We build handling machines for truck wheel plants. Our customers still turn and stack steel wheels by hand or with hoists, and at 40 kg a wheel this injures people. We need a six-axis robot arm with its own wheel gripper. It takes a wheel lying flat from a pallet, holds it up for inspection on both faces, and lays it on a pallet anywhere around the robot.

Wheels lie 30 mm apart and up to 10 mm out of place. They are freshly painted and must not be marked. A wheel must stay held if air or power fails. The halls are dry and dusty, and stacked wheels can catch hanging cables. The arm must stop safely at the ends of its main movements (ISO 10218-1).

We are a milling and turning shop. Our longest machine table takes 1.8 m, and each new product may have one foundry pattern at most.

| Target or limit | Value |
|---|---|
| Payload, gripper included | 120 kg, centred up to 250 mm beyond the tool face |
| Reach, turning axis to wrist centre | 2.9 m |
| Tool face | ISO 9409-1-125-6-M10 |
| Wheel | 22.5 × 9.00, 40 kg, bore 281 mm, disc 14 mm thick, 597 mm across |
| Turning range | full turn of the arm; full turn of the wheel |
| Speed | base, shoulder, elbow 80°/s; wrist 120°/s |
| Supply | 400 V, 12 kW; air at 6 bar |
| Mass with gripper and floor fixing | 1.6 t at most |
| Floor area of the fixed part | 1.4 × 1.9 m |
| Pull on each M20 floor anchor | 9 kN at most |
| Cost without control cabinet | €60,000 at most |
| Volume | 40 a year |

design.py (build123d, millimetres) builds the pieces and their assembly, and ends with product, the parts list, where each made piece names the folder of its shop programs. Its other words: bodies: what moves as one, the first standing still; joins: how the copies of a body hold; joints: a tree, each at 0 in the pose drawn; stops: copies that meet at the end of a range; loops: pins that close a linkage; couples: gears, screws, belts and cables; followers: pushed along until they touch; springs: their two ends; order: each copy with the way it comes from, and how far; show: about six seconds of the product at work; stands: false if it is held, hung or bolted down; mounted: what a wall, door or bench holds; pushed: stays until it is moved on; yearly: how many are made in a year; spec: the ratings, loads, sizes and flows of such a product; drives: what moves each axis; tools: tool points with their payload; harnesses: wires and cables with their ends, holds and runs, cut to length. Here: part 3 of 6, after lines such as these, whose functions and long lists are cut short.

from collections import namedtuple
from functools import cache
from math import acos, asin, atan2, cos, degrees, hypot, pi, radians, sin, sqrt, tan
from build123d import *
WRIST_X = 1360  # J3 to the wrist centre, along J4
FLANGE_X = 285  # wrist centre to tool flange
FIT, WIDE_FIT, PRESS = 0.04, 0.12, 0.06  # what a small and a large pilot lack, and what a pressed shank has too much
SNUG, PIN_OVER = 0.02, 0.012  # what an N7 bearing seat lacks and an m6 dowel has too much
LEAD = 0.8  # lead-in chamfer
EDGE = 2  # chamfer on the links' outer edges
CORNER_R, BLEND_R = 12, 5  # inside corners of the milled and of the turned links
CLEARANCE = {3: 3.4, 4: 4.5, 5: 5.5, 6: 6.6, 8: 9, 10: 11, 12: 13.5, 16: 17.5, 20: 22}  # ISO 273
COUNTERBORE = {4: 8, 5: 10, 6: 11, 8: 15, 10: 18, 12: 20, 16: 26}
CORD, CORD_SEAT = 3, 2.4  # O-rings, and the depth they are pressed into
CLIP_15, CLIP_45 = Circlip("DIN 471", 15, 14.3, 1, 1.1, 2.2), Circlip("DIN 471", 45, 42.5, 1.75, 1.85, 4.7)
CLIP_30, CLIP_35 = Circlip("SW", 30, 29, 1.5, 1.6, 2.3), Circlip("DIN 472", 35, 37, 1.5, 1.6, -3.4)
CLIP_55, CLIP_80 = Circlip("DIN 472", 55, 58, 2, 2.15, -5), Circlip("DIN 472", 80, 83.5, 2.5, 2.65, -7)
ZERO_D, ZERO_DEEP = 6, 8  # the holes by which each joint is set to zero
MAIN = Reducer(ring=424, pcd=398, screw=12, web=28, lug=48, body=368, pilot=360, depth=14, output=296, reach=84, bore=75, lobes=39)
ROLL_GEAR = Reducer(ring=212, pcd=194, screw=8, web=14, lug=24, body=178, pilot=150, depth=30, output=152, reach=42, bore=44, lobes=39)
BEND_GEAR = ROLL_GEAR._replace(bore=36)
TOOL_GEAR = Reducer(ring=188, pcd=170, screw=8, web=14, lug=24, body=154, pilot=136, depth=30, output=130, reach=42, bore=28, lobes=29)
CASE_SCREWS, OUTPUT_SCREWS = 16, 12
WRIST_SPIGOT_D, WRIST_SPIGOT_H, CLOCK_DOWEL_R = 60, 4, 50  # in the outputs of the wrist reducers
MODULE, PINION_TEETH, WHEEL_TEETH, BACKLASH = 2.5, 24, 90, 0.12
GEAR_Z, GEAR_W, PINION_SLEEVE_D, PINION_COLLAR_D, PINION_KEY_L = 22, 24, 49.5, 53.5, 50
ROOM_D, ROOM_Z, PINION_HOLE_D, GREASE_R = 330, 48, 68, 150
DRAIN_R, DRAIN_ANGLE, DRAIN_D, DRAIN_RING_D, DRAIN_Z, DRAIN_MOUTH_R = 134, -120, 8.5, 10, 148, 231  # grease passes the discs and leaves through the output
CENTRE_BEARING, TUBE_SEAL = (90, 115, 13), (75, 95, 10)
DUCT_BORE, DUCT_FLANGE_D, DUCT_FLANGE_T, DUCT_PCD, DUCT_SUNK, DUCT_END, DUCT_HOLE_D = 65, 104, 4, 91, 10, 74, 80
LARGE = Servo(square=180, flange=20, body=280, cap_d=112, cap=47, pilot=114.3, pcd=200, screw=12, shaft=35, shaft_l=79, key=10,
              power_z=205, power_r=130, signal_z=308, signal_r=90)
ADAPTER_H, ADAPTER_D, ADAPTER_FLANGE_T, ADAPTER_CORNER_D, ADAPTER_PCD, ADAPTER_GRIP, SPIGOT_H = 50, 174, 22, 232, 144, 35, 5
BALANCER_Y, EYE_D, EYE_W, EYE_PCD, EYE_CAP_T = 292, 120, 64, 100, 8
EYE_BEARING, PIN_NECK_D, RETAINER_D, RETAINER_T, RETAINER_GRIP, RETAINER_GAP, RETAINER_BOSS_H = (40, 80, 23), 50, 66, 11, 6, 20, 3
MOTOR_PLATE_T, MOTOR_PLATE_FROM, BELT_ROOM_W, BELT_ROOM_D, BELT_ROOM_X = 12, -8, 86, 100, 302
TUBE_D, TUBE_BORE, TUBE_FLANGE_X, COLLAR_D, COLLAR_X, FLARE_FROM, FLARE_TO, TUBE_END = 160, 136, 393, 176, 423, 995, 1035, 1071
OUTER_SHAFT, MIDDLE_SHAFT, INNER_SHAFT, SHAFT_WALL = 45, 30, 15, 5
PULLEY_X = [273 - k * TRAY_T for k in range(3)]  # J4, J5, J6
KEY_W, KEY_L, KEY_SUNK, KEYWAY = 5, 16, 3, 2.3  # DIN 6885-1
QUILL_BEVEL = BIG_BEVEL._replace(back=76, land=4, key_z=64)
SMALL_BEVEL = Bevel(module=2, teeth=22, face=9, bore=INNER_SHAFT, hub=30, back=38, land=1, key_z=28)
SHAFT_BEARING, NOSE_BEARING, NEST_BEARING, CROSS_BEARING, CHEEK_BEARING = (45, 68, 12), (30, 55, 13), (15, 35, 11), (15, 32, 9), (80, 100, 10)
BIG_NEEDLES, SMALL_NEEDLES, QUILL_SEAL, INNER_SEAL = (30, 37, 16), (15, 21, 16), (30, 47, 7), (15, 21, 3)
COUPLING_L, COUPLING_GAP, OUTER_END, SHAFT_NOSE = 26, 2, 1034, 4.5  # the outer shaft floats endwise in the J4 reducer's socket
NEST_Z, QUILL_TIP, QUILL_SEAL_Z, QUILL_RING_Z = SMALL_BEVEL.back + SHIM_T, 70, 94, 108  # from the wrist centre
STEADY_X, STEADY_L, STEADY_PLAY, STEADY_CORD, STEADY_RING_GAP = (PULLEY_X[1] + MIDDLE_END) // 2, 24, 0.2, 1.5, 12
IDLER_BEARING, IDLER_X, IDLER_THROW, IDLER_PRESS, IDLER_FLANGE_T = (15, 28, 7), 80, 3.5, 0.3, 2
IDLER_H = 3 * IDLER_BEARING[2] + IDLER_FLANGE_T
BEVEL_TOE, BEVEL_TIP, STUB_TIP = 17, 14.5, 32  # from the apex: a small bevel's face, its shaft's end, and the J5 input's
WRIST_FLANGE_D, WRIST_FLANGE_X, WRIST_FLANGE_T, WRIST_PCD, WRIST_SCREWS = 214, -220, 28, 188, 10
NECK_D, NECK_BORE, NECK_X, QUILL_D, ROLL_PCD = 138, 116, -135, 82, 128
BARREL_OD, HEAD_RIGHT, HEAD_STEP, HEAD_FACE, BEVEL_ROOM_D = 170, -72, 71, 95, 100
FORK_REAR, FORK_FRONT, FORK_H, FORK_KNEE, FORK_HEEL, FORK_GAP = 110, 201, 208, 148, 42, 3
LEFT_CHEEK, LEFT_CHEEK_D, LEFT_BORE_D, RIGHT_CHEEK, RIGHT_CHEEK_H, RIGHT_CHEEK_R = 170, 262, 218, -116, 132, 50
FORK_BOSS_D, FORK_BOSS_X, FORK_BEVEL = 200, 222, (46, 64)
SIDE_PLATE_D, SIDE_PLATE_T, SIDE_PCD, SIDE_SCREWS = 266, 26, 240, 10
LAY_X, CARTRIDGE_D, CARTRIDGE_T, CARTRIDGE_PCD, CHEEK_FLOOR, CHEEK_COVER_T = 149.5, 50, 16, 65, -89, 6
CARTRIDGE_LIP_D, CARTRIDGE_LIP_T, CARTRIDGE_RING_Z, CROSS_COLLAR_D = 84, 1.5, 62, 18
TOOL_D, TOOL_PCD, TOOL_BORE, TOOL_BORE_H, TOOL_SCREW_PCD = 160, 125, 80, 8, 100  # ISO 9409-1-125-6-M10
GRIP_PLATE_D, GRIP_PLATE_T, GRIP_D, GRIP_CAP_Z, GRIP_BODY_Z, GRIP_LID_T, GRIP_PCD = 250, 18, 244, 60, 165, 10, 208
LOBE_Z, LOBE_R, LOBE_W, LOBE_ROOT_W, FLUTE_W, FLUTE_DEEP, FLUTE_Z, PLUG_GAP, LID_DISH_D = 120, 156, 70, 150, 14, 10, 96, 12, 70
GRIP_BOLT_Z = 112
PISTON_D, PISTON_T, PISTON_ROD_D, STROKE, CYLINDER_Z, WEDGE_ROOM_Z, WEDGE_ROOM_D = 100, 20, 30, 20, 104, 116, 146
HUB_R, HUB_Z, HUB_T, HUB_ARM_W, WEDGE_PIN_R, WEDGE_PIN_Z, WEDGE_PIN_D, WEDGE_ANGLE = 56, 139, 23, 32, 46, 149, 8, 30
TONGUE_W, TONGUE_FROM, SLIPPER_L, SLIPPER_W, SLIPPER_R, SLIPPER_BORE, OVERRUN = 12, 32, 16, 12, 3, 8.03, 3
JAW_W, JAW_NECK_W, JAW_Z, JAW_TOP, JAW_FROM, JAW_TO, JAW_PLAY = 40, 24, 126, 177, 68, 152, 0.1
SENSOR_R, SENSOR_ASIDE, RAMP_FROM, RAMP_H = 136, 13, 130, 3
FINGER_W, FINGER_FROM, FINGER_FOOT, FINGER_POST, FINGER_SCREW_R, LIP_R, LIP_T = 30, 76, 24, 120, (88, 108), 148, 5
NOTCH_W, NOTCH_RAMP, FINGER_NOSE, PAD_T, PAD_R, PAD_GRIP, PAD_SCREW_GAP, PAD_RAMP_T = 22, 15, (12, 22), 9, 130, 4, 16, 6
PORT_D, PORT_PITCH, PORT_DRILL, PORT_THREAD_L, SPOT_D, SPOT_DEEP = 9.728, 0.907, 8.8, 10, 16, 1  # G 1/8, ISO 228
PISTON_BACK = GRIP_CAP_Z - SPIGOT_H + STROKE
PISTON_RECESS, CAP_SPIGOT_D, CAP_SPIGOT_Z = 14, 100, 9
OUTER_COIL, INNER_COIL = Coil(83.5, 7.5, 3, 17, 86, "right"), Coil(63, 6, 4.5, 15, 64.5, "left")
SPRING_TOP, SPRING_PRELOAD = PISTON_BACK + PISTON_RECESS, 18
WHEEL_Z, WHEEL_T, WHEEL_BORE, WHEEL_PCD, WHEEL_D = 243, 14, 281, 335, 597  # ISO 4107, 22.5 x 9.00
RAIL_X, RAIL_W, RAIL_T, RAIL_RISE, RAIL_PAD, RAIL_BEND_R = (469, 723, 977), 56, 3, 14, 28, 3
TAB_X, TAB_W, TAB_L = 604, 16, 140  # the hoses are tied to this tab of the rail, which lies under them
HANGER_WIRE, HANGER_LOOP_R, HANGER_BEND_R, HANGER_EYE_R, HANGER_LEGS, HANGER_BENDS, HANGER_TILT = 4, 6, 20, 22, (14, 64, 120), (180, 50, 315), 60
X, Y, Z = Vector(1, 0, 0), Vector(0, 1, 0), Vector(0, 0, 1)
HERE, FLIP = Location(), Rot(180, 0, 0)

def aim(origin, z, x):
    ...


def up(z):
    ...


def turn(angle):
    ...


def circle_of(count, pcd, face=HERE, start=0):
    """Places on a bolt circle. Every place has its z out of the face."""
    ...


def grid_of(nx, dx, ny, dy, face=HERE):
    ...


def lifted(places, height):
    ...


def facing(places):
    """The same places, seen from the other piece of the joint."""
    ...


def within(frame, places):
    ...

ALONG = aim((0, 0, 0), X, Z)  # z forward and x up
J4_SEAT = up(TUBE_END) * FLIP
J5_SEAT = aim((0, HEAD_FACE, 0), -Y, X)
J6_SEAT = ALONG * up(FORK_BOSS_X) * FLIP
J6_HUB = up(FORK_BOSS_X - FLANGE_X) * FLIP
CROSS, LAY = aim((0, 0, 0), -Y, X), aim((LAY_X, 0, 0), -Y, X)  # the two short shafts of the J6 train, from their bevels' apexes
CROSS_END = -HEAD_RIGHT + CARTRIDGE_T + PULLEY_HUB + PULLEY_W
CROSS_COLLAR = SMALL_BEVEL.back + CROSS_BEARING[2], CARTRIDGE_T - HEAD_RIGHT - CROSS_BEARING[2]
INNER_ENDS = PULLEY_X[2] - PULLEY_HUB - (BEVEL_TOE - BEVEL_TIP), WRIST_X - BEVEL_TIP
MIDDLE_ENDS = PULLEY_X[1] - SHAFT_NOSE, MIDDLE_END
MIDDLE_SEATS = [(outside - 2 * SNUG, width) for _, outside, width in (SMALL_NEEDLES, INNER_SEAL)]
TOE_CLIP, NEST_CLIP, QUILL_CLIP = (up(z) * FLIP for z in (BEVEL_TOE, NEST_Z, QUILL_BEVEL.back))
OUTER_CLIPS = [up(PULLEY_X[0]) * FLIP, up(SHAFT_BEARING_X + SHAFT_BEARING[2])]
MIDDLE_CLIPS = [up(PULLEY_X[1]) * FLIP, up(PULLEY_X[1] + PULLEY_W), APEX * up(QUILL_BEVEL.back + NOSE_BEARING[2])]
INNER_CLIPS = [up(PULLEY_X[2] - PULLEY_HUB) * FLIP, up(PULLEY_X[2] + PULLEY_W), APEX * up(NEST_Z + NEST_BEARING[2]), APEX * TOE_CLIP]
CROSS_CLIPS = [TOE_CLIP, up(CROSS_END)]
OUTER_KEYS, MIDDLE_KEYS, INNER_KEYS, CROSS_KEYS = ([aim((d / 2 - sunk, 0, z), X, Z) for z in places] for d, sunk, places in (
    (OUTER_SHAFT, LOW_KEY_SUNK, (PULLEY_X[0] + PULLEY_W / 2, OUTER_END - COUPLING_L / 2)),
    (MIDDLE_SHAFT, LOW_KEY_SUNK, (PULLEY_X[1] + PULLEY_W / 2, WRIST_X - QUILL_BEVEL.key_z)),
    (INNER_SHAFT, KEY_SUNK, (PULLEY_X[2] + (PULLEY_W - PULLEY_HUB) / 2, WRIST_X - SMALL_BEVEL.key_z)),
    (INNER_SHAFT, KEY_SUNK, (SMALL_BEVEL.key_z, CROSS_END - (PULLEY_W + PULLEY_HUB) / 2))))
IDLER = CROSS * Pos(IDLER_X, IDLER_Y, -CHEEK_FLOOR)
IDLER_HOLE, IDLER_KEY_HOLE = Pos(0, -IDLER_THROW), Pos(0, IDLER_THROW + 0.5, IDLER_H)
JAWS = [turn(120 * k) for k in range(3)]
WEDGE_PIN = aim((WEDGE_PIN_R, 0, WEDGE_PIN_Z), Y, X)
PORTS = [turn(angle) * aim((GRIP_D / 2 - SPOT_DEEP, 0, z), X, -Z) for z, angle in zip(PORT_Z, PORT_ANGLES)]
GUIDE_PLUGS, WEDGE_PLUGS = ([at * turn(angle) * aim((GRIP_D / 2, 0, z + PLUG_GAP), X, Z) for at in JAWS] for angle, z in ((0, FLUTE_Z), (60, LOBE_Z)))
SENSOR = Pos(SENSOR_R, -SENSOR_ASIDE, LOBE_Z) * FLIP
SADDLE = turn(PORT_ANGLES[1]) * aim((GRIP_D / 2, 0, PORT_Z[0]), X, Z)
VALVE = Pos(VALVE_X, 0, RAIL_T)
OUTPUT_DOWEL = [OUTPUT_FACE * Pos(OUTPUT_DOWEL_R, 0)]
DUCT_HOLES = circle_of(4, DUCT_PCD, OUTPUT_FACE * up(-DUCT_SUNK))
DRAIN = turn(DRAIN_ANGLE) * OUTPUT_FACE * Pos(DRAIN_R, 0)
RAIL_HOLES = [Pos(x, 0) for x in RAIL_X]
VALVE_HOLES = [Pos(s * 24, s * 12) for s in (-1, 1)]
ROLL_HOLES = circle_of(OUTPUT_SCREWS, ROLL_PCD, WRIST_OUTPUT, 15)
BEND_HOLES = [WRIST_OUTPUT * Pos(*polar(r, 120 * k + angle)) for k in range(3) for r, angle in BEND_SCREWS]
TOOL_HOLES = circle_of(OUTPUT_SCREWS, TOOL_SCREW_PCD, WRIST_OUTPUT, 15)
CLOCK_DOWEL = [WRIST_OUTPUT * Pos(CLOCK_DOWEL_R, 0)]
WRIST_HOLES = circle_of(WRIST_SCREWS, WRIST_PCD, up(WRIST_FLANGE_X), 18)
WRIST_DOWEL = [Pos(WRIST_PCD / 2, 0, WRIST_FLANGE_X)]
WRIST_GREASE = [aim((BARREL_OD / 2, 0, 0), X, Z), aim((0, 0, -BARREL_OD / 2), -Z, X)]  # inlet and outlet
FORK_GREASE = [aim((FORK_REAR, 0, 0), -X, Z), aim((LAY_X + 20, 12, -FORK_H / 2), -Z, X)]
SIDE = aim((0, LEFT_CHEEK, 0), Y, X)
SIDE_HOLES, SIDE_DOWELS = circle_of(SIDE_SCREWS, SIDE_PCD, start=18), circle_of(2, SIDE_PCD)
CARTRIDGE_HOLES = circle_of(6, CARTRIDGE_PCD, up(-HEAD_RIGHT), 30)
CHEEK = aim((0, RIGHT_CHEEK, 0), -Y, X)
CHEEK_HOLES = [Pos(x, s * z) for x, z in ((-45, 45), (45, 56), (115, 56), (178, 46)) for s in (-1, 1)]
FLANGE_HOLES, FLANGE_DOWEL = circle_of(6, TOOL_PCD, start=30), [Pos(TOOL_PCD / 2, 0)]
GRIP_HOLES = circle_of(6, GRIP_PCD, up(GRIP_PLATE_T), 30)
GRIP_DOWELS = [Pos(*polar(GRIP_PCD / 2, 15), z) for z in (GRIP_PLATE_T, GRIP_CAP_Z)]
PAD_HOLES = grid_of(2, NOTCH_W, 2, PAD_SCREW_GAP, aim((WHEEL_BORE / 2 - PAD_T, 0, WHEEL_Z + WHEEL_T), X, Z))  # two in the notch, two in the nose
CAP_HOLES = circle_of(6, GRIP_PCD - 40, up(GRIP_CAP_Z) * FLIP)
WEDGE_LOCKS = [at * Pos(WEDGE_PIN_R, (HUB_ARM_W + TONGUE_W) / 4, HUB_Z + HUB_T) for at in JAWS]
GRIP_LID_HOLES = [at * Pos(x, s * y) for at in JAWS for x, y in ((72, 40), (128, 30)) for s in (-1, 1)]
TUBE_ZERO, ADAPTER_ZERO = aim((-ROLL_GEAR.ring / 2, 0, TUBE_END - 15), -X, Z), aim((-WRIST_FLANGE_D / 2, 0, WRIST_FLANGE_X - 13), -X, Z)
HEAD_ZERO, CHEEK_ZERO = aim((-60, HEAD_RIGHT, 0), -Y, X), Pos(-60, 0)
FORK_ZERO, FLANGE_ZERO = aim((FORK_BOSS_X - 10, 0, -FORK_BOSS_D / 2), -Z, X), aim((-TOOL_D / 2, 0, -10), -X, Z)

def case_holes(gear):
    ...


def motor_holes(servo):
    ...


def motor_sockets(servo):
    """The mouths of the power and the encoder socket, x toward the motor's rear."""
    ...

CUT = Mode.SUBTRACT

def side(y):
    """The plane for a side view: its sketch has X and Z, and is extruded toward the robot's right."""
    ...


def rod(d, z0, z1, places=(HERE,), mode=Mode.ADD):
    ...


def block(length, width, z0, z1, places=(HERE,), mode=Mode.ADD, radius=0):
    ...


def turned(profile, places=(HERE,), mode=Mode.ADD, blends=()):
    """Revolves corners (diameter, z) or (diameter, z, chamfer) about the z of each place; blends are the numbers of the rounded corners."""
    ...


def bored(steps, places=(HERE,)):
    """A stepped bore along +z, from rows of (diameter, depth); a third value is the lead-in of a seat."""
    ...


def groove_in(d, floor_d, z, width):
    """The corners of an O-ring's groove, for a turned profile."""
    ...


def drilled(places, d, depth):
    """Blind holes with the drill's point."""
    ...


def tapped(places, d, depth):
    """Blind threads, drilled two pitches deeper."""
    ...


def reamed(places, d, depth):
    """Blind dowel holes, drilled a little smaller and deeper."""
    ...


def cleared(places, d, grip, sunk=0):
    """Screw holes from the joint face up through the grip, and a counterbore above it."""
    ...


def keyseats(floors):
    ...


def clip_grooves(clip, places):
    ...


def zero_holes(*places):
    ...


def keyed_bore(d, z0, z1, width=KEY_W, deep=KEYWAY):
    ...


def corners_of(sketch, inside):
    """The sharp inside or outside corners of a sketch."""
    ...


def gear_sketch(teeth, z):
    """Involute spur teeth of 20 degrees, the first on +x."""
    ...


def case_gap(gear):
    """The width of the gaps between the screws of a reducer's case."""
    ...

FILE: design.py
def rail_line():
    """The middle of the rail's strip in side view: it lies on the tube and rises over three spacers."""
    low, high, points = RAIL_T / 2, RAIL_RISE + RAIL_T / 2, []
    for x in RAIL_X:
        points += [(x - RAIL_PAD / 2 - RAIL_RISE, low), (x - RAIL_PAD / 2, high), (x + RAIL_PAD / 2, high), (x + RAIL_PAD / 2 + RAIL_RISE, low)]
    return points[1:-1]


def make_valve_rail():
    with BuildPart() as rail:
        with BuildLine(Plane.XZ) as path:
            FilletPolyline(*rail_line(), radius=RAIL_BEND_R + RAIL_T / 2)
        with BuildSketch(Plane.YZ.offset(rail_line()[0][0])):
            with Locations((0, RAIL_RISE + RAIL_T / 2)):
                Rectangle(RAIL_W, RAIL_T)
        sweep(path=path.line)
        block(TAB_W, TAB_L, 0, RAIL_T, [Pos(TAB_X, TAB_L / 2)])
        cleared(lifted(RAIL_HOLES, RAIL_RISE), 6, RAIL_T)
        rod(CLEARANCE[4], -RAIL_T, 0, within(VALVE, VALVE_HOLES), CUT)
    return rail.part


def make_outer_shaft():
    """Drives the J4 reducer"""
    bore, rear = OUTER_SHAFT - 2 * SHAFT_WALL, PULLEY_X[0] - SHAFT_NOSE
    with BuildPart() as shaft:
        turned([(bore, rear), (OUTER_SHAFT, rear, LEAD), (OUTER_SHAFT, OUTER_END, LEAD), (bore, OUTER_END)])
        bored([(BIG_NEEDLES[1] - 2 * SNUG, BIG_NEEDLES[2], 0.5)], [up(rear)])
        clip_grooves(CLIP_45, OUTER_CLIPS)
        keyseats(OUTER_KEYS)
    return shaft.part


def make_middle_shaft():
    """Drives the J5 bevels"""
    bore, (rear, tip) = MIDDLE_SHAFT - 2 * SHAFT_WALL, MIDDLE_ENDS
    with BuildPart() as shaft:
        turned([(bore, rear), (MIDDLE_SHAFT, rear, 0.5), (MIDDLE_SHAFT, tip, 0.5), (bore, tip)])
        for seat, mouth in zip(MIDDLE_SEATS, (up(rear), up(tip) * FLIP)):
            bored([(*seat, 0.3)], [mouth])
        clip_grooves(CLIP_30, MIDDLE_CLIPS)
        keyseats(MIDDLE_KEYS)
    return shaft.part


def make_steady_bush():
    """Sits on two O-rings halfway along the middle shaft. It lifts the inner shaft's whirling speed from 1700 to over 4000 rpm"""
    seat, bore, half = MIDDLE_SHAFT - 2 * SHAFT_WALL, INNER_SHAFT + STEADY_PLAY, STEADY_L / 2
    d = seat - 2 * STEADY_PLAY
    grooves = [corner for s in (-1, 1) for corner in groove_in(d, seat - 1.6 * STEADY_CORD, s * STEADY_RING_GAP / 2, 2)]
    with BuildPart() as bush:
        turned([(bore, -half, 1), (d, -half, 0.5), *grooves, (d, half, 0.5), (bore, half, 1)])
    return bush.part


def make_inner_shaft():
    """Drives the J6 train; a ball bearing in the quill bevel locates it"""
    rear, tip = INNER_ENDS
    with BuildPart() as shaft:
        turned([(0, rear), (INNER_SHAFT, rear, 0.5), (INNER_SHAFT, tip, 0.5), (0, tip)])
        clip_grooves(CLIP_15, INNER_CLIPS)
        keyseats(INNER_KEYS)
    return shaft.part


# ---------------------------------------------------------------- made pieces: wrist
def make_wrist_adapter():
    """Joins the wrist housing to the J4 output; its quill holds the bearing and the seal behind the driving bevel."""
    back, bore, d = TUBE_END + ROLL_GEAR.reach - WRIST_X, QUILL_SEAL[1] - 4, QUILL_D - 2 * FIT
    hub = up(-WRIST_X) * J4_SEAT
    with BuildPart() as adapter:
        turned([(bore, back - WRIST_SPIGOT_H), (WRIST_SPIGOT_D - FIT, back - WRIST_SPIGOT_H, LEAD), (WRIST_SPIGOT_D - FIT, back), (WRIST_FLANGE_D, back, EDGE),
                (WRIST_FLANGE_D, WRIST_FLANGE_X, LEAD), (d, WRIST_FLANGE_X), *groove_in(d, QUILL_D - 2 * CORD_SEAT, -QUILL_RING_Z, 4), (d, -QUILL_TIP, 1),
                (bore, -QUILL_TIP)])
        bored([(NOSE_BEARING[1] - SNUG, QUILL_BEVEL.back + NOSE_BEARING[2] - QUILL_TIP, LEAD), (QUILL_SEAL[1], QUILL_SEAL_Z + QUILL_SEAL[2] - QUILL_TIP, LEAD)],
              [up(-QUILL_TIP) * FLIP])
        clip_grooves(CLIP_55, [FLIP * QUILL_CLIP])
        cleared(within(hub, ROLL_HOLES), 8, WRIST_FLANGE_X - back)
        rod(6, 0, WRIST_FLANGE_X - back, within(hub, CLOCK_DOWEL), CUT)
        rod(10, back - WRIST_FLANGE_X, 0, WRIST_HOLES, CUT)
        rod(8, back - WRIST_FLANGE_X, 0, WRIST_DOWEL, CUT)
        zero_holes(ADAPTER_ZERO)
    return adapter.part


def wrist_blank():
    """The wrist housing as turned: flange, neck and the flare into the head."""
    shoulder, head_d, nose = WRIST_FLANGE_X + WRIST_FLANGE_T, 288, BEND_GEAR.ring / 2 + 1
    with BuildPart() as blank:
        turned([(0, WRIST_FLANGE_X), (WRIST_FLANGE_D, WRIST_FLANGE_X, LEAD), (WRIST_FLANGE_D, shoulder, EDGE), (NECK_D, shoulder), (NECK_D, NECK_X),
                (head_d, NECK_X + (head_d - NECK_D) / 2), (head_d, nose), (0, nose)], [ALONG], blends=(3, 4))
        bored([(ROLL_PCD + 20, 10), (NECK_BORE, 100), (QUILL_D, 140, LEAD)], [ALONG * up(WRIST_FLANGE_X)])
    return blank.part


def make_wrist_housing():
    with BuildPart() as housing:
        with BuildSketch(side(HEAD_STEP)) as head:
            Circle(BARREL_OD / 2)
            Rectangle(-NECK_X, 2 * HEAD_STEP, align=(Align.MAX, Align.CENTER))
            fillet(corners_of(head, inside=True), 5 * CORNER_R)
        extrude(amount=HEAD_STEP - HEAD_RIGHT)
        rod(BEND_GEAR.ring, 0, HEAD_FACE - HEAD_STEP, [J5_SEAT])
        rod(2 * WRIST_FLANGE_D, WRIST_FLANGE_X, NECK_X, [ALONG])
        add(wrist_blank(), mode=Mode.INTERSECT)
        rod(QUILL_D, WRIST_FLANGE_X + 20, 0, [ALONG], CUT)
        bored([(BEND_GEAR.pilot, BEND_GEAR.depth + 1, LEAD), (BEVEL_ROOM_D, HEAD_FACE + QUILL_D / 2 + 3)], [J5_SEAT])
        bored([(CARTRIDGE_D, -HEAD_RIGHT, LEAD)], [CROSS * up(-HEAD_RIGHT) * FLIP])
        tapped(within(J5_SEAT, case_holes(BEND_GEAR)), BEND_GEAR.screw, 18)
        tapped(within(CROSS, CARTRIDGE_HOLES), 5, 13)
        cleared(within(ALONG, WRIST_HOLES), 10, WRIST_FLANGE_T)
        reamed(facing(within(ALONG, WRIST_DOWEL)), 8, 11)
        rod(8.5, -BARREL_OD / 4, 0, WRIST_GREASE, CUT)
        rod(10, -14, 0, WRIST_GREASE, CUT)
        zero_holes(HEAD_ZERO)
    return housing.part


def cheek_sketch(plane):
    with BuildSketch(plane) as outline:
        with Locations((FORK_FRONT, 0)):
            Rectangle(FORK_FRONT + RIGHT_CHEEK_H / 2 + 2, RIGHT_CHEEK_H, align=(Align.MAX, Align.CENTER))
        fillet(outline.vertices().group_by(Axis.X)[0], RIGHT_CHEEK_R)
    return outline.sketch


def make_wrist_fork():
    """The left cheek rings the J5 reducer, the right one holds the J6 belt, and the bridge carries the J6 reducer."""
    left, right = HEAD_FACE + FORK_GAP, HEAD_RIGHT - FORK_GAP
    bearing_y = HEAD_RIGHT - CARTRIDGE_T + CARTRIDGE_LIP_T + CHEEK_BEARING[2] + 0.3
    with BuildPart() as fork:
        with BuildSketch(side(left)):
            half = [(FORK_REAR, FORK_HEEL), (FORK_KNEE, FORK_H / 2), (FORK_FRONT, FORK_H / 2)]
            Polygon(*half, *[(x, -z) for x, z in reversed(half)], align=None)
        extrude(amount=left - right)
        with BuildSketch(Plane.YZ):  # on the right the bridge is rounded about J6
            Circle(FORK_H / 2)
            Rectangle(LEFT_CHEEK, FORK_H, align=(Align.MIN, Align.CENTER))
        extrude(amount=FORK_FRONT, mode=Mode.INTERSECT)
        with BuildSketch(side(LEFT_CHEEK)) as left_cheek:
            Circle(LEFT_CHEEK_D / 2)
            Rectangle(FORK_FRONT, FORK_H, align=(Align.MIN, Align.CENTER))
            fillet(corners_of(left_cheek, inside=True), 5 * CORNER_R)
        extrude(amount=LEFT_CHEEK - left)
        extrude(cheek_sketch(side(right)), amount=right - RIGHT_CHEEK)
        with BuildSketch():
            Polygon((FORK_FRONT, LEFT_CHEEK), (FORK_FRONT - FORK_BEVEL[0], LEFT_CHEEK), (FORK_FRONT, LEFT_CHEEK - FORK_BEVEL[1]), align=None)
        extrude(amount=FORK_H, both=True, mode=CUT)
        turned([(0, FORK_FRONT), (FORK_BOSS_D, FORK_FRONT), (FORK_BOSS_D, FORK_BOSS_X, EDGE), (0, FORK_BOSS_X)], [ALONG])
        bored([(LEFT_BORE_D, LEFT_CHEEK - left, LEAD)], [SIDE * FLIP])
        bored([(TOOL_GEAR.pilot, TOOL_GEAR.depth + 1, LEAD), (CARTRIDGE_D + 14, FORK_BOSS_X - LAY_X + CARTRIDGE_D / 2 + 1)], [J6_SEAT])
        with BuildSketch(Plane(CHEEK)):
            SlotCenterPoint((LAY_X / 2, 0), (LAY_X, 0), BELT_ROOM_W)
            Circle(CHEEK_BEARING[1] / 2 + 3)
        extrude(amount=RIGHT_CHEEK - CHEEK_FLOOR, mode=CUT)
        rod(IDLER_BEARING[1] + 2 * IDLER_THROW + 2, 0, CHEEK_FLOOR - RIGHT_CHEEK, [IDLER * IDLER_HOLE], CUT)
        tapped([IDLER * IDLER_HOLE], 5, 9)
        bored([(CHEEK_BEARING[1], bearing_y - CHEEK_FLOOR, LEAD), (CHEEK_BEARING[1] - 6, right - CHEEK_FLOOR)], [CROSS * up(-CHEEK_FLOOR) * FLIP])
        bored([(CARTRIDGE_LIP_D + 1, HEAD_RIGHT - CHEEK_FLOOR), (CARTRIDGE_D, -CHEEK_FLOOR, LEAD)], [LAY * up(-CHEEK_FLOOR) * FLIP])
        tapped(within(J6_SEAT, case_holes(TOOL_GEAR)), TOOL_GEAR.screw, 19)
        tapped(within(LAY, CARTRIDGE_HOLES), 5, 13)
        tapped(within(SIDE, SIDE_HOLES), 8, 21)
        reamed(within(SIDE, SIDE_DOWELS), 8, 10)
        tapped(within(CHEEK, CHEEK_HOLES), 6, 13)
        rod(8.5, -FORK_H / 2, 0, FORK_GREASE[1:], CUT)
        rod(10, -20, 0, FORK_GREASE, CUT)
        rod(ZERO_D, RIGHT_CHEEK - right, 0, [CHEEK * CHEEK_ZERO], CUT)
        zero_holes(FORK_ZERO)
    return fork.part


def make_side_plate():
    """Takes the J5 output to the fork's left cheek."""
    output = HEAD_FACE + BEND_GEAR.reach - LEFT_CHEEK
    with BuildPart() as plate:
        turned([(0, output - WRIST_SPIGOT_H), (WRIST_SPIGOT_D - FIT, output - WRIST_SPIGOT_H, LEAD), (WRIST_SPIGOT_D - FIT, output),
                (BEND_GEAR.output, output, LEAD),
                (BEND_GEAR.output, -SPIGOT_H), (LEFT_BORE_D - WIDE_FIT, -SPIGOT_H, LEAD), (LEFT_BORE_D - WIDE_FIT, 0), (SIDE_PLATE_D, 0, LEAD),
                (SIDE_PLATE_D, SIDE_PLATE_T, EDGE), (0, SIDE_PLATE_T)])
        cleared(within(SIDE.inverse() * J5_SEAT, BEND_HOLES), 8, SIDE_PLATE_T - 9 - output, 9)
        cleared(SIDE_HOLES, 8, SIDE_PLATE_T - 9, 9)
        rod(8, 0, SIDE_PLATE_T, SIDE_DOWELS, CUT)
        drilled([up(SIDE_PLATE_T)], 10, 2)  # centre mark
    return plate.part


def make_cheek_cover():
    with BuildPart() as cover:
        extrude(cheek_sketch(Plane.XY), amount=CHEEK_COVER_T)
        cleared(CHEEK_HOLES, 6, CHEEK_COVER_T)
    return cover.part

def make_bearing_cartridge():
    """Holds a short shaft of the J6 train; on the J5 axis its flange is also the right cheek's journal"""
    _, outside, width = CROSS_BEARING
    seat, end = -HEAD_RIGHT, CARTRIDGE_T - HEAD_RIGHT
    with BuildPart() as cartridge:
        turned([(outside - 5, SMALL_BEVEL.back), (CARTRIDGE_D - FIT, SMALL_BEVEL.back, LEAD),
                *groove_in(CARTRIDGE_D - FIT, CARTRIDGE_D - 2 * CORD_SEAT, CARTRIDGE_RING_Z, 4), (CARTRIDGE_D - FIT, seat), (CHEEK_BEARING[0], seat, LEAD),
                (CHEEK_BEARING[0], end - CARTRIDGE_LIP_T), (CARTRIDGE_LIP_D, end - CARTRIDGE_LIP_T), (CARTRIDGE_LIP_D, end), (outside - 5, end)])
        bored([(outside - SNUG, width, 0.5)], [up(SMALL_BEVEL.back), up(end) * FLIP])
        cleared(CARTRIDGE_HOLES, 5, CARTRIDGE_T)
    return cartridge.part


def make_cross_shaft():
    """Joins a small bevel to a pulley in the right cheek; its bearings stop on the collar"""
    (near, far), end = CROSS_COLLAR, CROSS_END + BEVEL_TOE - BEVEL_TIP
    with BuildPart() as shaft:
        turned([(0, BEVEL_TIP), (INNER_SHAFT, BEVEL_TIP, 0.5), (INNER_SHAFT, near), (CROSS_COLLAR_D, near), (CROSS_COLLAR_D, far), (INNER_SHAFT, far),
                (INNER_SHAFT, end, 0.5), (0, end)])
        clip_grooves(CLIP_15, CROSS_CLIPS)
        keyseats(CROSS_KEYS)
    return shaft.part


def make_belt_eccentric():
    """Carries the idler on the back of the cheek belt. A pin key turns it, by up to 7 mm, and its screw clamps it"""
    d, under = IDLER_BEARING[0], IDLER_H - IDLER_FLANGE_T
    with BuildPart() as eccentric:
        turned([(0, 0), (d, 0, 0.5), (d, under), (d + 4, under), (d + 4, IDLER_H), (0, IDLER_H)])
        cleared([IDLER_HOLE], 5, IDLER_H)
        drilled([IDLER_KEY_HOLE], 3, 5)
    return eccentric.part


def make_tool_flange():
    """ISO 9409-1-125-6-M10."""
    back = FORK_BOSS_X + TOOL_GEAR.reach - FLANGE_X
    with BuildPart() as flange:
        turned([(0, back - WRIST_SPIGOT_H), (WRIST_SPIGOT_D - FIT, back - WRIST_SPIGOT_H, LEAD), (WRIST_SPIGOT_D - FIT, back), (TOOL_D, back, LEAD),
                (TOOL_D, 0, LEAD), (0, 0)])
        bored([(TOOL_BORE, TOOL_BORE_H, LEAD)], [FLIP])
        cleared(within(J6_HUB, TOOL_HOLES), 8, -back - 9, 9)
        rod(10, back, 0, FLANGE_HOLES, CUT)
        reamed(FLANGE_DOWEL, 10, 10)
        rod(6, 0, -back, within(J6_HUB, CLOCK_DOWEL), CUT)
        zero_holes(FLANGE_ZERO)
    return flange.part


# ---------------------------------------------------------------- made pieces: gripper
def make_gripper_plate():
    with BuildPart() as plate:
        turned([(0, -SPIGOT_H), (TOOL_BORE - 2 * FIT, -SPIGOT_H, LEAD), (TOOL_BORE - 2 * FIT, 0), (GRIP_PLATE_D, 0, EDGE), (GRIP_PLATE_D, GRIP_PLATE_T, LEAD),
                (0, GRIP_PLATE_T)])
        bored([(CAP_SPIGOT_D, GRIP_PLATE_T - CAP_SPIGOT_Z + 1, LEAD)], [up(GRIP_PLATE_T) * FLIP])
        cleared(FLANGE_HOLES, 10, GRIP_PLATE_T - 10.5, 10.5)
        reamed(facing(FLANGE_DOWEL), 10, 11)
        rod(10, -GRIP_PLATE_T, 0, GRIP_HOLES, CUT)
        reamed(GRIP_DOWELS[:1], 8, 10)
    return plate.part


def flutes(z0, z1, start):
    """Three grooves along the outside."""
    with BuildSketch(Plane.XY.offset(z0)) as grooves:
        with PolarLocations(GRIP_D / 2 + FLUTE_DEEP, 3, start):
            SlotOverall(4 * FLUTE_DEEP, FLUTE_W)
    extrude(grooves.sketch, amount=z1 - z0, mode=CUT)


def air_port(port, to_d):
    """A G 1/8 thread with a spot face for the fitting's sealing ring, and the passage to the bore."""
    drilled([port], PORT_DRILL, (GRIP_D - to_d) / 2)
    rod(PORT_D, -PORT_THREAD_L, 0, [port], CUT)
    rod(SPOT_D, 0, SPOT_DEEP + 1, [port], CUT)


def make_gripper_cap():
    """Closes the cylinder, and centres each spring in a seat of its own."""
    spigot = CAP_SPIGOT_D - 2 * FIT
    with BuildPart() as cap:
        turned([(0, CAP_SPIGOT_Z), (spigot, CAP_SPIGOT_Z, LEAD), (spigot, GRIP_PLATE_T), (GRIP_D, GRIP_PLATE_T), (GRIP_D, GRIP_CAP_Z), (0, GRIP_CAP_Z)])
        bored([(PISTON_D + 20, SPIGOT_H, LEAD), *[(coil.seat_d, GRIP_CAP_Z - coil.seat_z, 0.5) for coil in (OUTER_COIL, INNER_COIL)]], [up(GRIP_CAP_Z) * FLIP])
        for start in (0, 60):
            flutes(GRIP_PLATE_T, GRIP_CAP_Z, start)
        cleared(GRIP_HOLES, 10, GRIP_CAP_Z - GRIP_PLATE_T)
        reamed([GRIP_DOWELS[0] * FLIP, GRIP_DOWELS[1]], 8, 11)
        cleared(CAP_HOLES, 10, 30, GRIP_CAP_Z - GRIP_PLATE_T - 30)
        air_port(PORTS[0], OUTER_COIL.seat_d)
        tapped([SADDLE], 5, 10)
    return cap.part


def lobes_sketch(z):
    with BuildSketch(Plane.XY.offset(z)) as outline:
        with PolarLocations(0, 3):
            Polygon((GRIP_D / 3, -LOBE_ROOT_W / 2), (LOBE_R, -LOBE_W / 2), (LOBE_R, LOBE_W / 2), (GRIP_D / 3, LOBE_ROOT_W / 2), align=None)
        Circle(GRIP_D / 2)
        fillet(corners_of(outline, inside=True), CORNER_R)
    return outline.sketch


def make_gripper_body():
    """The cylinder opens to the back, the three jaw guides to the front."""
    mouth = GRIP_CAP_Z - SPIGOT_H
    with BuildPart() as body:
        turned([(0, mouth), (PISTON_D + 20 - WIDE_FIT, mouth, LEAD), (PISTON_D + 20 - WIDE_FIT, GRIP_CAP_Z), (GRIP_D, GRIP_CAP_Z), (GRIP_D, LOBE_Z),
                (0, LOBE_Z)])
        extrude(lobes_sketch(LOBE_Z), amount=GRIP_BODY_Z - LOBE_Z)
        bored([(PISTON_D, CYLINDER_Z - mouth, 1), (PISTON_ROD_D + 10, CYLINDER_Z - mouth + 6, LEAD)], [up(mouth)])  # the air presses the rod seal home
        turned([(PISTON_D + 6, mouth), (PISTON_D + 14, mouth), (PISTON_D + 14, mouth + CORD_SEAT), (PISTON_D + 6, mouth + CORD_SEAT)], mode=CUT)
        room = GRIP_BODY_Z - WEDGE_ROOM_Z
        bored([(WEDGE_ROOM_D, room), (PISTON_ROD_D, GRIP_BODY_Z - CYLINDER_Z)], [up(GRIP_BODY_Z) * FLIP])
        block(LOBE_R, JAW_W, JAW_Z, GRIP_BODY_Z, [at * Pos(LOBE_R / 2 + 10, 0) for at in JAWS], CUT)
        flutes(GRIP_CAP_Z, FLUTE_Z, 0)
        flutes(GRIP_CAP_Z, LOBE_Z, 60)
        cleared(GRIP_HOLES, 10, GRIP_BOLT_Z - GRIP_PLATE_T, GRIP_BODY_Z - GRIP_BOLT_Z)
        reamed(facing(GRIP_DOWELS[1:]), 8, 10)
        rod(8, LOBE_Z - JAW_Z, 0, [SENSOR], CUT)
        tapped(GUIDE_PLUGS + WEDGE_PLUGS, 16, 20)  # grease goes to the jaws' guides and the wedges
        rod(4, FLUTE_Z + PLUG_GAP, JAW_Z, circle_of(3, GRIP_D - 42), CUT)
        rod(14, (WEDGE_ROOM_D - GRIP_D) / 2 - 1, 0, WEDGE_PLUGS, CUT)
        tapped(CAP_HOLES, 10, 23)
        tapped(lifted(GRIP_LID_HOLES, GRIP_BODY_Z), 8, 18)
        air_port(PORTS[1], PISTON_D)
    return body.part


def make_gripper_lid():
    """Laps over the jaws' shoulders, and so makes T-slots of their guides."""
    with BuildPart() as lid:
        extrude(lobes_sketch(0), amount=GRIP_LID_T)
        inner = JAW_FROM - STROKE * tan(radians(WEDGE_ANGLE)) - 4
        block(LOBE_R, JAW_NECK_W + 1, 0, GRIP_LID_T, [at * Pos(round(inner) + LOBE_R / 2, 0) for at in JAWS], CUT, 3)
        cleared(GRIP_LID_HOLES, 8, GRIP_LID_T)
        rod(COUNTERBORE[10], -GRIP_PLATE_T, 0, GRIP_HOLES, CUT)  # a straight driver reaches the gripper's bolts
        rod(LID_DISH_D, GRIP_LID_T - 1, GRIP_LID_T, mode=CUT)
    return lid.part


def make_piston():
    """With its rod"""
    back = PISTON_BACK
    d, rod_d, groove_d, middle = PISTON_D - 0.2, PISTON_ROD_D - 0.06, PISTON_D - 2 * 2.6, back + PISTON_T / 2
    with BuildPart() as piston:
        turned([(0, SPRING_TOP), (OUTER_COIL.seat_d, SPRING_TOP), (OUTER_COIL.seat_d, back, LEAD), (d, back, 1), *groove_in(d, groove_d, middle, 4),
                (d, back + PISTON_T, 1), (rod_d, back + PISTON_T), (rod_d, HUB_Z + 2, 1), (0, HUB_Z + 2)])
        tapped([up(HUB_Z + 2)], 10, 22)
    return piston.part


def gripper_spring(coil):
    """When the air fails, the two press with 725 N, which holds a jaw out against three times the wheel's weight; either alone still holds the wheel.
    At full stroke they bear 488 and 466 MPa, a third of the wire's strength, and are 14 short of solid"""
    with BuildPart() as spring:
        rod(coil.d, 0, SPRING_TOP - coil.seat_z)
        rod(coil.d - 2 * coil.wire, 0, SPRING_TOP - coil.seat_z, mode=CUT)
    return spring.part


def make_gripper_spring():
    return gripper_spring(OUTER_COIL)


def make_inner_spring():
    return gripper_spring(INNER_COIL)


def make_wedge_hub():
    """Three forks on the piston rod, whose pins carry the slippers"""
    with BuildPart() as hub:
        with BuildSketch(Plane.XY.offset(HUB_Z)) as star:
            with PolarLocations(HUB_R / 2, 3):
                Rectangle(HUB_R, HUB_ARM_W)
            fillet(corners_of(star, inside=True), CORNER_R)
            with PolarLocations(HUB_R, 3):
                RectangleRounded(2 * HUB_R - PISTON_ROD_D - 3, TONGUE_W + 0.4, 4.5, mode=CUT)
        extrude(amount=HUB_T)
        bored([(PISTON_ROD_D, 2)], [up(HUB_Z)])
        cleared([up(HUB_Z + 2)], 10, HUB_T - 12.5, 10.5)
        rod(WEDGE_PIN_D, -HUB_ARM_W / 2, HUB_ARM_W / 2, [at * WEDGE_PIN for at in JAWS], CUT)
        rod(5, WEDGE_PIN_Z - HUB_Z - HUB_T, 0, WEDGE_LOCKS, CUT)
    return hub.part


def make_wedge_slipper():
    """Spreads a pin's 3.6 kN over a flat face of the jaw's slanted slot, at 30 MPa"""
    with BuildPart() as slipper:
        block(SLIPPER_W, SLIPPER_L, -TONGUE_W / 2, TONGUE_W / 2, radius=SLIPPER_R)
        rod(SLIPPER_BORE, -TONGUE_W / 2, TONGUE_W / 2, mode=CUT)
    return slipper.part


def make_jaw():
    """A ramp under its outer end tells the sensor where it stands."""
    bottom, shoulder, keel = JAW_Z + JAW_PLAY / 2, GRIP_BODY_Z - JAW_PLAY / 2, WEDGE_ROOM_Z + 1
    drop, slant = (STROKE - OVERRUN) / 2, radians(WEDGE_ANGLE)
    with BuildPart() as jaw:
        with BuildSketch(side(0)):
            Polygon((JAW_FROM, bottom), (RAMP_FROM, bottom), (JAW_TO, bottom + RAMP_H), (JAW_TO, shoulder), (JAW_FROM, shoulder), align=None)
        extrude(amount=(JAW_W - JAW_PLAY) / 2, both=True)
        block(JAW_TO - JAW_FROM, JAW_NECK_W, shoulder, JAW_TOP, [Pos((JAW_FROM + JAW_TO) / 2, 0)])
        with BuildSketch(side(0)):  # the tongue with the wedge slot
            Polygon((TONGUE_FROM, keel), (JAW_FROM, keel), (JAW_FROM, shoulder), (TONGUE_FROM, shoulder), align=None)
            with Locations((WEDGE_PIN_R + drop * tan(slant), WEDGE_PIN_Z - drop)):
                RectangleRounded(SLIPPER_W + JAW_PLAY, round((STROKE + OVERRUN) / cos(slant)) + SLIPPER_L, SLIPPER_R, rotation=WEDGE_ANGLE, mode=CUT)
        extrude(amount=TONGUE_W / 2, both=True)
        tapped([Pos(r, 0, JAW_TOP) for r in FINGER_SCREW_R], 10, 19)
    return jaw.part


def make_finger():
    """A steel post, set back behind the acetal pad so that it never meets the wheel"""
    bore, foot, lip = WHEEL_BORE / 2, JAW_TOP + FINGER_FOOT, WHEEL_Z + WHEEL_T
    seat, ramp, tip = bore - PAD_T, lip - NOTCH_W - PAD_RAMP_T, lip + LIP_T + FINGER_NOSE[1]
    with BuildPart() as finger:
        with BuildSketch(side(FINGER_W / 2)) as outline:
            Polygon((FINGER_FROM, JAW_TOP), (LIP_R, JAW_TOP), (LIP_R, ramp - NOTCH_RAMP), (bore - 1.5, ramp), (seat, ramp), (seat, tip),
                    (FINGER_POST, tip), (FINGER_POST, foot), (FINGER_FROM, foot), align=None)
            fillet(outline.vertices().sort_by_distance((FINGER_POST, foot, 0))[0], 4)
        extrude(amount=FINGER_W)
        cleared([Pos(r, 0, JAW_TOP) for r in FINGER_SCREW_R], 10, FINGER_FOOT)
        rod(4, FINGER_POST - seat, 0, PAD_HOLES, CUT)
    return finger.part


def make_finger_pad():
    """All that meets the wheel. Its nose centres a wheel that lies aside. Its notch is 8 wider than the disc, which a ramp leads toward the lip,
    and is curved to the wheel's bore, in which it bears with 10 MPa"""
    bore, lip = WHEEL_BORE / 2, WHEEL_Z + WHEEL_T
    seat, ramp, middle, tip = bore - PAD_T, lip - NOTCH_W, lip - NOTCH_W / 2, lip + LIP_T + FINGER_NOSE[1]
    web, under = seat + PAD_GRIP, ramp - PAD_RAMP_T + 0.1
    with BuildPart() as pad:
        with BuildSketch(side(FINGER_W / 2)):
            Polygon((seat, under), (bore - 1.5, under), (LIP_R, under - NOTCH_RAMP), (LIP_R, ramp - NOTCH_RAMP), (bore - 1.5, ramp), (web, ramp), (web, lip),
                    (LIP_R - 1, lip), (LIP_R, lip + 1), (LIP_R, lip + LIP_T), (LIP_R - FINGER_NOSE[0], tip), (seat, tip), align=None)
        extrude(amount=FINGER_W)
        with BuildSketch(Plane.XY.offset(middle)):
            with Locations((bore - PAD_R, 0)):
                Circle(PAD_R)
            with Locations((bore, 0)):
                Rectangle(2 * PAD_T, FINGER_W, mode=Mode.INTERSECT)
        extrude(amount=NOTCH_W / 2, both=True)
        cleared(PAD_HOLES, 4, PAD_GRIP, LIP_R - seat)
    return pad.part


def hanger_line():
    """The wire's middle line. The loop lies flat; arm and eye lie in a plane that is tilted about the arm."""
    r, (tail, arm, drop) = HANGER_LOOP_R, HANGER_LEGS
    with BuildLine() as loop:
        leg = Line((-r, tail), (-r, 0))
        JernArc(leg @ 1, leg % 1, r, HANGER_BENDS[0])
    with BuildLine() as stalk:
        leg = Line((0, 0), (0, arm))
        knee = JernArc(leg @ 1, leg % 1, HANGER_BEND_R, -HANGER_BENDS[1])
        leg = Line(knee @ 1, knee @ 1 + (knee % 1) * drop)
        JernArc(leg @ 1, leg % 1, HANGER_EYE_R, -HANGER_BENDS[2])
    return up(HANGER_WIRE / 2) * Wire([*loop.edges(), *[Pos(r, 0) * Rot(0, HANGER_TILT, 0) * edge for edge in stalk.edges()]])


def make_hose_hanger():
    """Bent from wire: a loop for the rail's front screw, an arm, and an eye through which the gripper's hoses slide."""
    path = hanger_line()
    with BuildPart() as hanger:
        with BuildSketch(Plane(path @ 0, z_dir=path % 0)):
            Circle(HANGER_WIRE / 2)
        sweep(path=path)
    return hanger.part


# ---------------------------------------------------------------- bought units
Inside = namedtuple("Inside", "race ring journal front rear width disc_t post_r post_d")


def inside_of(gear):
    """The main bearings, and the room between them for the two cycloid discs"""
    race = gear.pilot - 24 if gear is MAIN else gear.pilot - 10
    journal = MAIN.output if gear is MAIN else race - 20
    width = 20 if gear is MAIN else 10
    front, rear = (-48, -14) if gear is MAIN else (-12, 14)
    return Inside(race, (race + journal) / 2, journal, front, rear, width, (rear - front) / 2 - 1, (journal + gear.bore) / 4 + 2, round(journal / 6))


def reducer_case(gear):
    inner, end = inside_of(gear), 8 - gear.reach if gear is MAIN else 4 - gear.reach
    mouth, pilot = max(inner.race, gear.output + 1), gear.pilot - (WIDE_FIT if gear is MAIN else 2 * FIT)
    with BuildPart() as case:
        turned([(0, end), (gear.body, end, 1), (gear.body, -gear.lug), (gear.ring, -gear.lug, 1), (gear.ring, 0, 1), (pilot, 0),
                (pilot, gear.depth, LEAD), (0, gear.depth)])
        gap = (gear.ring - gear.body) / 2
        block(2 * gap, case_gap(gear), -gear.lug, -gear.web, circle_of(CASE_SCREWS, gear.ring + 2), CUT)
        bored([(mouth, inner.front - inner.width - end)], [up(end)])
        turned([(0, inner.front - inner.width), (inner.race, inner.front - inner.width), (inner.race, inner.front), (inner.ring, inner.front),
                (inner.ring, inner.rear),
                (inner.race, inner.rear), (inner.race, gear.depth), (0, gear.depth)], mode=CUT)
        cleared(case_holes(gear), gear.screw, gear.lug)
        turned([(gear.pilot + 4, 0), (gear.pilot + 12, 0), (gear.pilot + 12, -CORD_SEAT), (gear.pilot + 4, -CORD_SEAT)], mode=CUT)
    return case.part


def reducer_output(gear, holes, dowels=()):
    """The carrier: two plates on three posts."""
    inner = inside_of(gear)
    step, flange = inner.front - inner.width - 0.5, gear.output - (WIDE_FIT if gear is MAIN else FIT)
    with BuildPart() as output:
        turned([(0, -gear.reach), (flange, -gear.reach, LEAD), (flange, step), (0, step)])
        rod(inner.journal - FIT, step, inner.front)
        rod(inner.post_d, inner.front, inner.rear, circle_of(3, 2 * inner.post_r))
        rod(inner.journal - FIT, inner.rear, inner.rear + inner.width)
        rod(gear.bore, -gear.reach, gear.depth, mode=CUT)
        if gear is MAIN:
            bored([(DUCT_FLANGE_D + 2, DUCT_SUNK)], [up(-gear.reach)])
            rod(16, -29, 0, holes, CUT)
            rod(5, -11, 0, DUCT_HOLES, CUT)
            rod(12, -15, 0, OUTPUT_DOWEL, CUT)
            rod(CRANK_JOURNAL, inner.front - 5, gear.depth, CRANKS, CUT)
            rod(CENTRE_BEARING[1], SUN_BEARING_Z, gear.depth, mode=CUT)
            rod(DRAIN_D, -gear.reach - gear.depth, 0, [DRAIN], CUT)
        else:
            bored([(WRIST_SPIGOT_D, WRIST_SPIGOT_H + 1, 0.5)], [up(-gear.reach)])
            rod(8, -18, 0, holes, CUT)
            if dowels:
                rod(6, -8, 0, dowels, CUT)
    return output.part


def reducer_bearing(gear):
    inner = inside_of(gear)
    return ring(inner.journal, inner.race, inner.width)


def bearing_places(gear):
    inner = inside_of(gear)
    return [up(inner.front - inner.width), up(inner.rear)]


def cycloid_disc(gear):
    inner = inside_of(gear)
    with BuildPart() as disc:
        with BuildSketch():
            Circle(inner.ring / 2 - 1)
            with PolarLocations(inner.ring / 2, gear.lobes):
                Circle(inner.ring / gear.lobes, mode=CUT)
            Circle(gear.bore / 2 + 2, mode=CUT)
            with PolarLocations(inner.post_r, 6 if gear is MAIN else 3):
                Circle(inner.post_d / 2, mode=CUT)
            if gear is MAIN:
                with PolarLocations(DRAIN_R, 6):  # grease windows
                    Circle(DRAIN_D, mode=CUT)
        extrude(amount=inner.disc_t)
    return disc.part


def disc_places(gear):
    inner = inside_of(gear)
    return [up(inner.front + 0.5), up(inner.rear - inner.disc_t - 0.5) * turn(180 if gear is MAIN else 0)]


CRANK_JOURNAL, SUN_D, SUN_BEARING_Z = 30, 110, -7
CRANKS = circle_of(3, 2 * inside_of(MAIN).post_r, start=60)


def make_main_crank():
    inner = inside_of(MAIN)
    with BuildPart() as crank:
        rod(CRANK_JOURNAL, inner.front - 5, GEAR_Z - 3)
        rod(inner.post_d, inner.front + 0.5, inner.rear - 0.5)
        rod(2 * inner.post_r - SUN_D - 1, GEAR_Z - 15, GEAR_Z - 3)
    return crank.part


def make_centre_gear():
    """It runs in two bearings, one in the carrier and one in the housing, with both meshes between them."""
    bore, _, width = CENTRE_BEARING
    with BuildPart() as gear:
        extrude(gear_sketch(WHEEL_TEETH, GEAR_Z + 1), amount=GEAR_W - 2)
        turned([(0, GEAR_Z - 15.8), (SUN_D, GEAR_Z - 15.8), (SUN_D, GEAR_Z + 2), (bore + 6, GEAR_Z + 2), (bore + 6, ROOM_Z), (bore, ROOM_Z),
                (bore, ROOM_Z + width, LEAD), (0, ROOM_Z + width)])
        rod(bore - FIT, SUN_BEARING_Z + 0.5, GEAR_Z)
        rod(MAIN.bore + 3, SUN_BEARING_Z, ROOM_Z + width, mode=CUT)
    return gear.part


def input_journal(gear, rear):
    """It runs in the carrier, between whose plates its two cams lie."""
    inner = inside_of(gear)
    rod(gear.bore - FIT, -30, rear)
    rod(gear.bore + 3.8, inner.front + 0.05, inner.rear - 0.05)


def make_roll_input():
    """Hollow, with a keyed socket for the outer shaft."""
    floor = TUBE_END - OUTER_END - COUPLING_GAP
    with BuildPart() as shaft:
        input_journal(ROLL_GEAR, floor - 4)
        rod(OUTER_SHAFT + 15, floor - 4, floor + COUPLING_L)
        rod(MIDDLE_SHAFT + 3, -30, floor, mode=CUT)
        keyed_bore(OUTER_SHAFT, floor, floor + COUPLING_L)
    return shaft.part


def stub_key(bevel):
    """The floor of a stub's keyseat, from its bevel's apex."""
    return aim((bevel.bore / 2 - KEY_SUNK, 0, bevel.key_z), X, Z)


def stub_input(gear, bevel, apex, tip):
    """An input shaft with a keyed stub for a bevel whose apex lies so far behind the seat."""
    with BuildPart() as shaft:
        input_journal(gear, apex - bevel.back)
        turned([(0, 0), (bevel.bore, 0), (bevel.bore, apex - tip, LEAD), (0, apex - tip)])
        keyseats([up(apex) * FLIP * stub_key(bevel)])
        if bevel is SMALL_BEVEL:
            clip_grooves(CLIP_15, [up(apex) * FLIP * TOE_CLIP])
    return shaft.part


# ---------------------------------------------------------------- bought units: servos
def servo_housing(servo):
    s, bore = servo.square, servo.square - 24
    corner = servo.pcd / sqrt(8) - servo.screw
    with BuildPart() as housing:
        with BuildSketch() as square:
            Rectangle(s, s)
            chamfer(square.vertices(), s / 15)
        extrude(amount=servo.body)
        block(s, s, servo.flange, servo.body, grid_of(2, s + 2 * corner, 2, s + 2 * corner), CUT, servo.screw)  # room for the driver
        block(6, s / 30, servo.flange + 10, 0.6 * servo.body,
              [at * Pos(0, k * s / 8) for at in circle_of(4, s) for k in (-1.5, -0.5, 0.5, 1.5)], CUT)  # cooling grooves
        block(3, s, 0.64 * servo.body, 0.64 * servo.body + 2, circle_of(4, s), CUT)  # seam of the brake housing
        turned([(0, -SPIGOT_H), (servo.pilot - 2 * FIT, -SPIGOT_H, 0.5), (servo.pilot - 2 * FIT, 1), (servo.cap_d, 1), (servo.cap_d, servo.body + servo.cap, 4),
                (0, servo.body + servo.cap)])
        for socket, thread in zip(motor_sockets(servo), (POWER_THREAD, SIGNAL_THREAD)):
            block(thread + 16, thread + 16, servo.cap_d / 3 - socket.position.X, -PLUG_GRIP - 2, [socket], radius=4)
            rod(thread, -PLUG_GRIP - 2, 0, [socket])
        cleared(motor_holes(servo), servo.screw, servo.flange)
        rod(servo.screw - 2, servo.body, servo.body + servo.screw / 3, grid_of(2, s - 1.5 * servo.screw, 2, s / 2))  # screws of the rear shield
        rod(bore - 6, servo.flange + 4, servo.body - 14, mode=CUT)
        rod(servo.cap_d - 12, servo.body, servo.body + servo.cap - 5, mode=CUT)
        rod(servo.shaft + 6, -SPIGOT_H, servo.body, mode=CUT)
    return housing.part


def servo_stator(servo):
    """The lamination pack with its winding heads"""
    outside, bore, start, end = servo.square - 30, round(0.5 * servo.square), servo.flange + 8, round(0.64 * servo.body)
    with BuildPart() as stator:
        turned([(bore, start + 14), (bore + 6, start + 14), (bore + 6, start, 3), (outside - 10, start, 3), (outside - 10, start + 14), (outside, start + 14),
                (outside, end - 14), (outside - 10, end - 14), (outside - 10, end, 3), (bore + 6, end, 3), (bore + 6, end - 14), (bore, end - 14)])
    return stator.part


def servo_brake(servo):
    """Spring-applied, released by 24 V"""
    outside, bore, disc = servo.square - 36, servo.shaft + 12, round(0.72 * servo.body)
    with BuildPart() as brake:
        turned([(bore, disc - 8), (outside, disc - 8), (outside, servo.body - 14), (bore, servo.body - 14), (bore, disc + 6.2), (outside - 12, disc + 6.2),
                (outside - 12, disc - 0.2), (bore, disc - 0.2)])
    return brake.part


def servo_encoder(servo):
    """Multi-turn absolute"""
    with BuildPart() as encoder:
        rod(58, servo.body, servo.body + servo.cap - 8)
        rod(9.2, servo.body, servo.body + 13, mode=CUT)
    return encoder.part


END_THREADS = {35: (12, 32), 19: (6, 16)}  # in the shafts' ends


def servo_rotor(servo):
    shoulder, disc = -SPIGOT_H - 1, round(0.72 * servo.body)
    key_from, key_to = (shoulder - PINION_KEY_L + 2, shoulder - 3) if servo is LARGE else (3 - servo.shaft_l, 39 - servo.shaft_l)
    with BuildPart() as rotor:
        turned([(0, -servo.shaft_l), (servo.shaft, -servo.shaft_l, 1), (servo.shaft, shoulder), (servo.shaft + 6 - FIT, shoulder),
                (servo.shaft + 6 - FIT, servo.body - 1),
                (9, servo.body - 1), (9, servo.body + 12), (0, servo.body + 12)])
        rod(round(0.5 * servo.square) - 2, servo.flange + 22, round(0.64 * servo.body) - 14)  # magnets
        rod(servo.square - 52, disc, disc + 6)  # brake disc
        block(6 if servo is LARGE else 5, servo.key, key_from, key_to, [Pos(servo.shaft / 2, 0)])
        thread, depth = END_THREADS[servo.shaft]
        rod(thread, -servo.shaft_l, depth - servo.shaft_l, mode=CUT)
    return rotor.part


POWER_THREAD, SIGNAL_THREAD, PLUG_GRIP = 23, 17, 12


def plug_exit(thread):
    """Where the cable leaves an angled plug, z along the cable."""
    return aim((2 * thread, 0, 1.9 * thread), X, Z)


def angled_plug(thread):
    d, height = thread + 5, plug_exit(thread).position.Z
    with BuildPart() as plug:
        turned([(thread, -PLUG_GRIP), (d + 5, -PLUG_GRIP, 1), (d + 5, 10, 1), (0, 10), (0, 0), (thread, 0)])
        with BuildLine(Plane.XZ) as path:
            FilletPolyline((0, 5), (0, height), (2 * thread - 5, height), radius=0.65 * d)
        with BuildSketch(Plane.XY.offset(5)):
            Circle(d / 2)
        sweep(path=path.line)
        turned([(0, -16), (d + 3, -16, 1), (d + 3, 0, 4), (0, 0)], [plug_exit(thread)])
    return plug.part


# ---------------------------------------------------------------- bought units: balancer
def balancer_eye(at):
    _, outside, width = EYE_BEARING
    turned([(0, -EYE_W / 2), (EYE_D, -EYE_W / 2, 1), (EYE_D, EYE_W / 2, 1), (0, EYE_W / 2)], [at])
    bored([(outside, (EYE_W + width) / 2, LEAD), (outside - 10, EYE_W)], [at * up(-EYE_W / 2)])
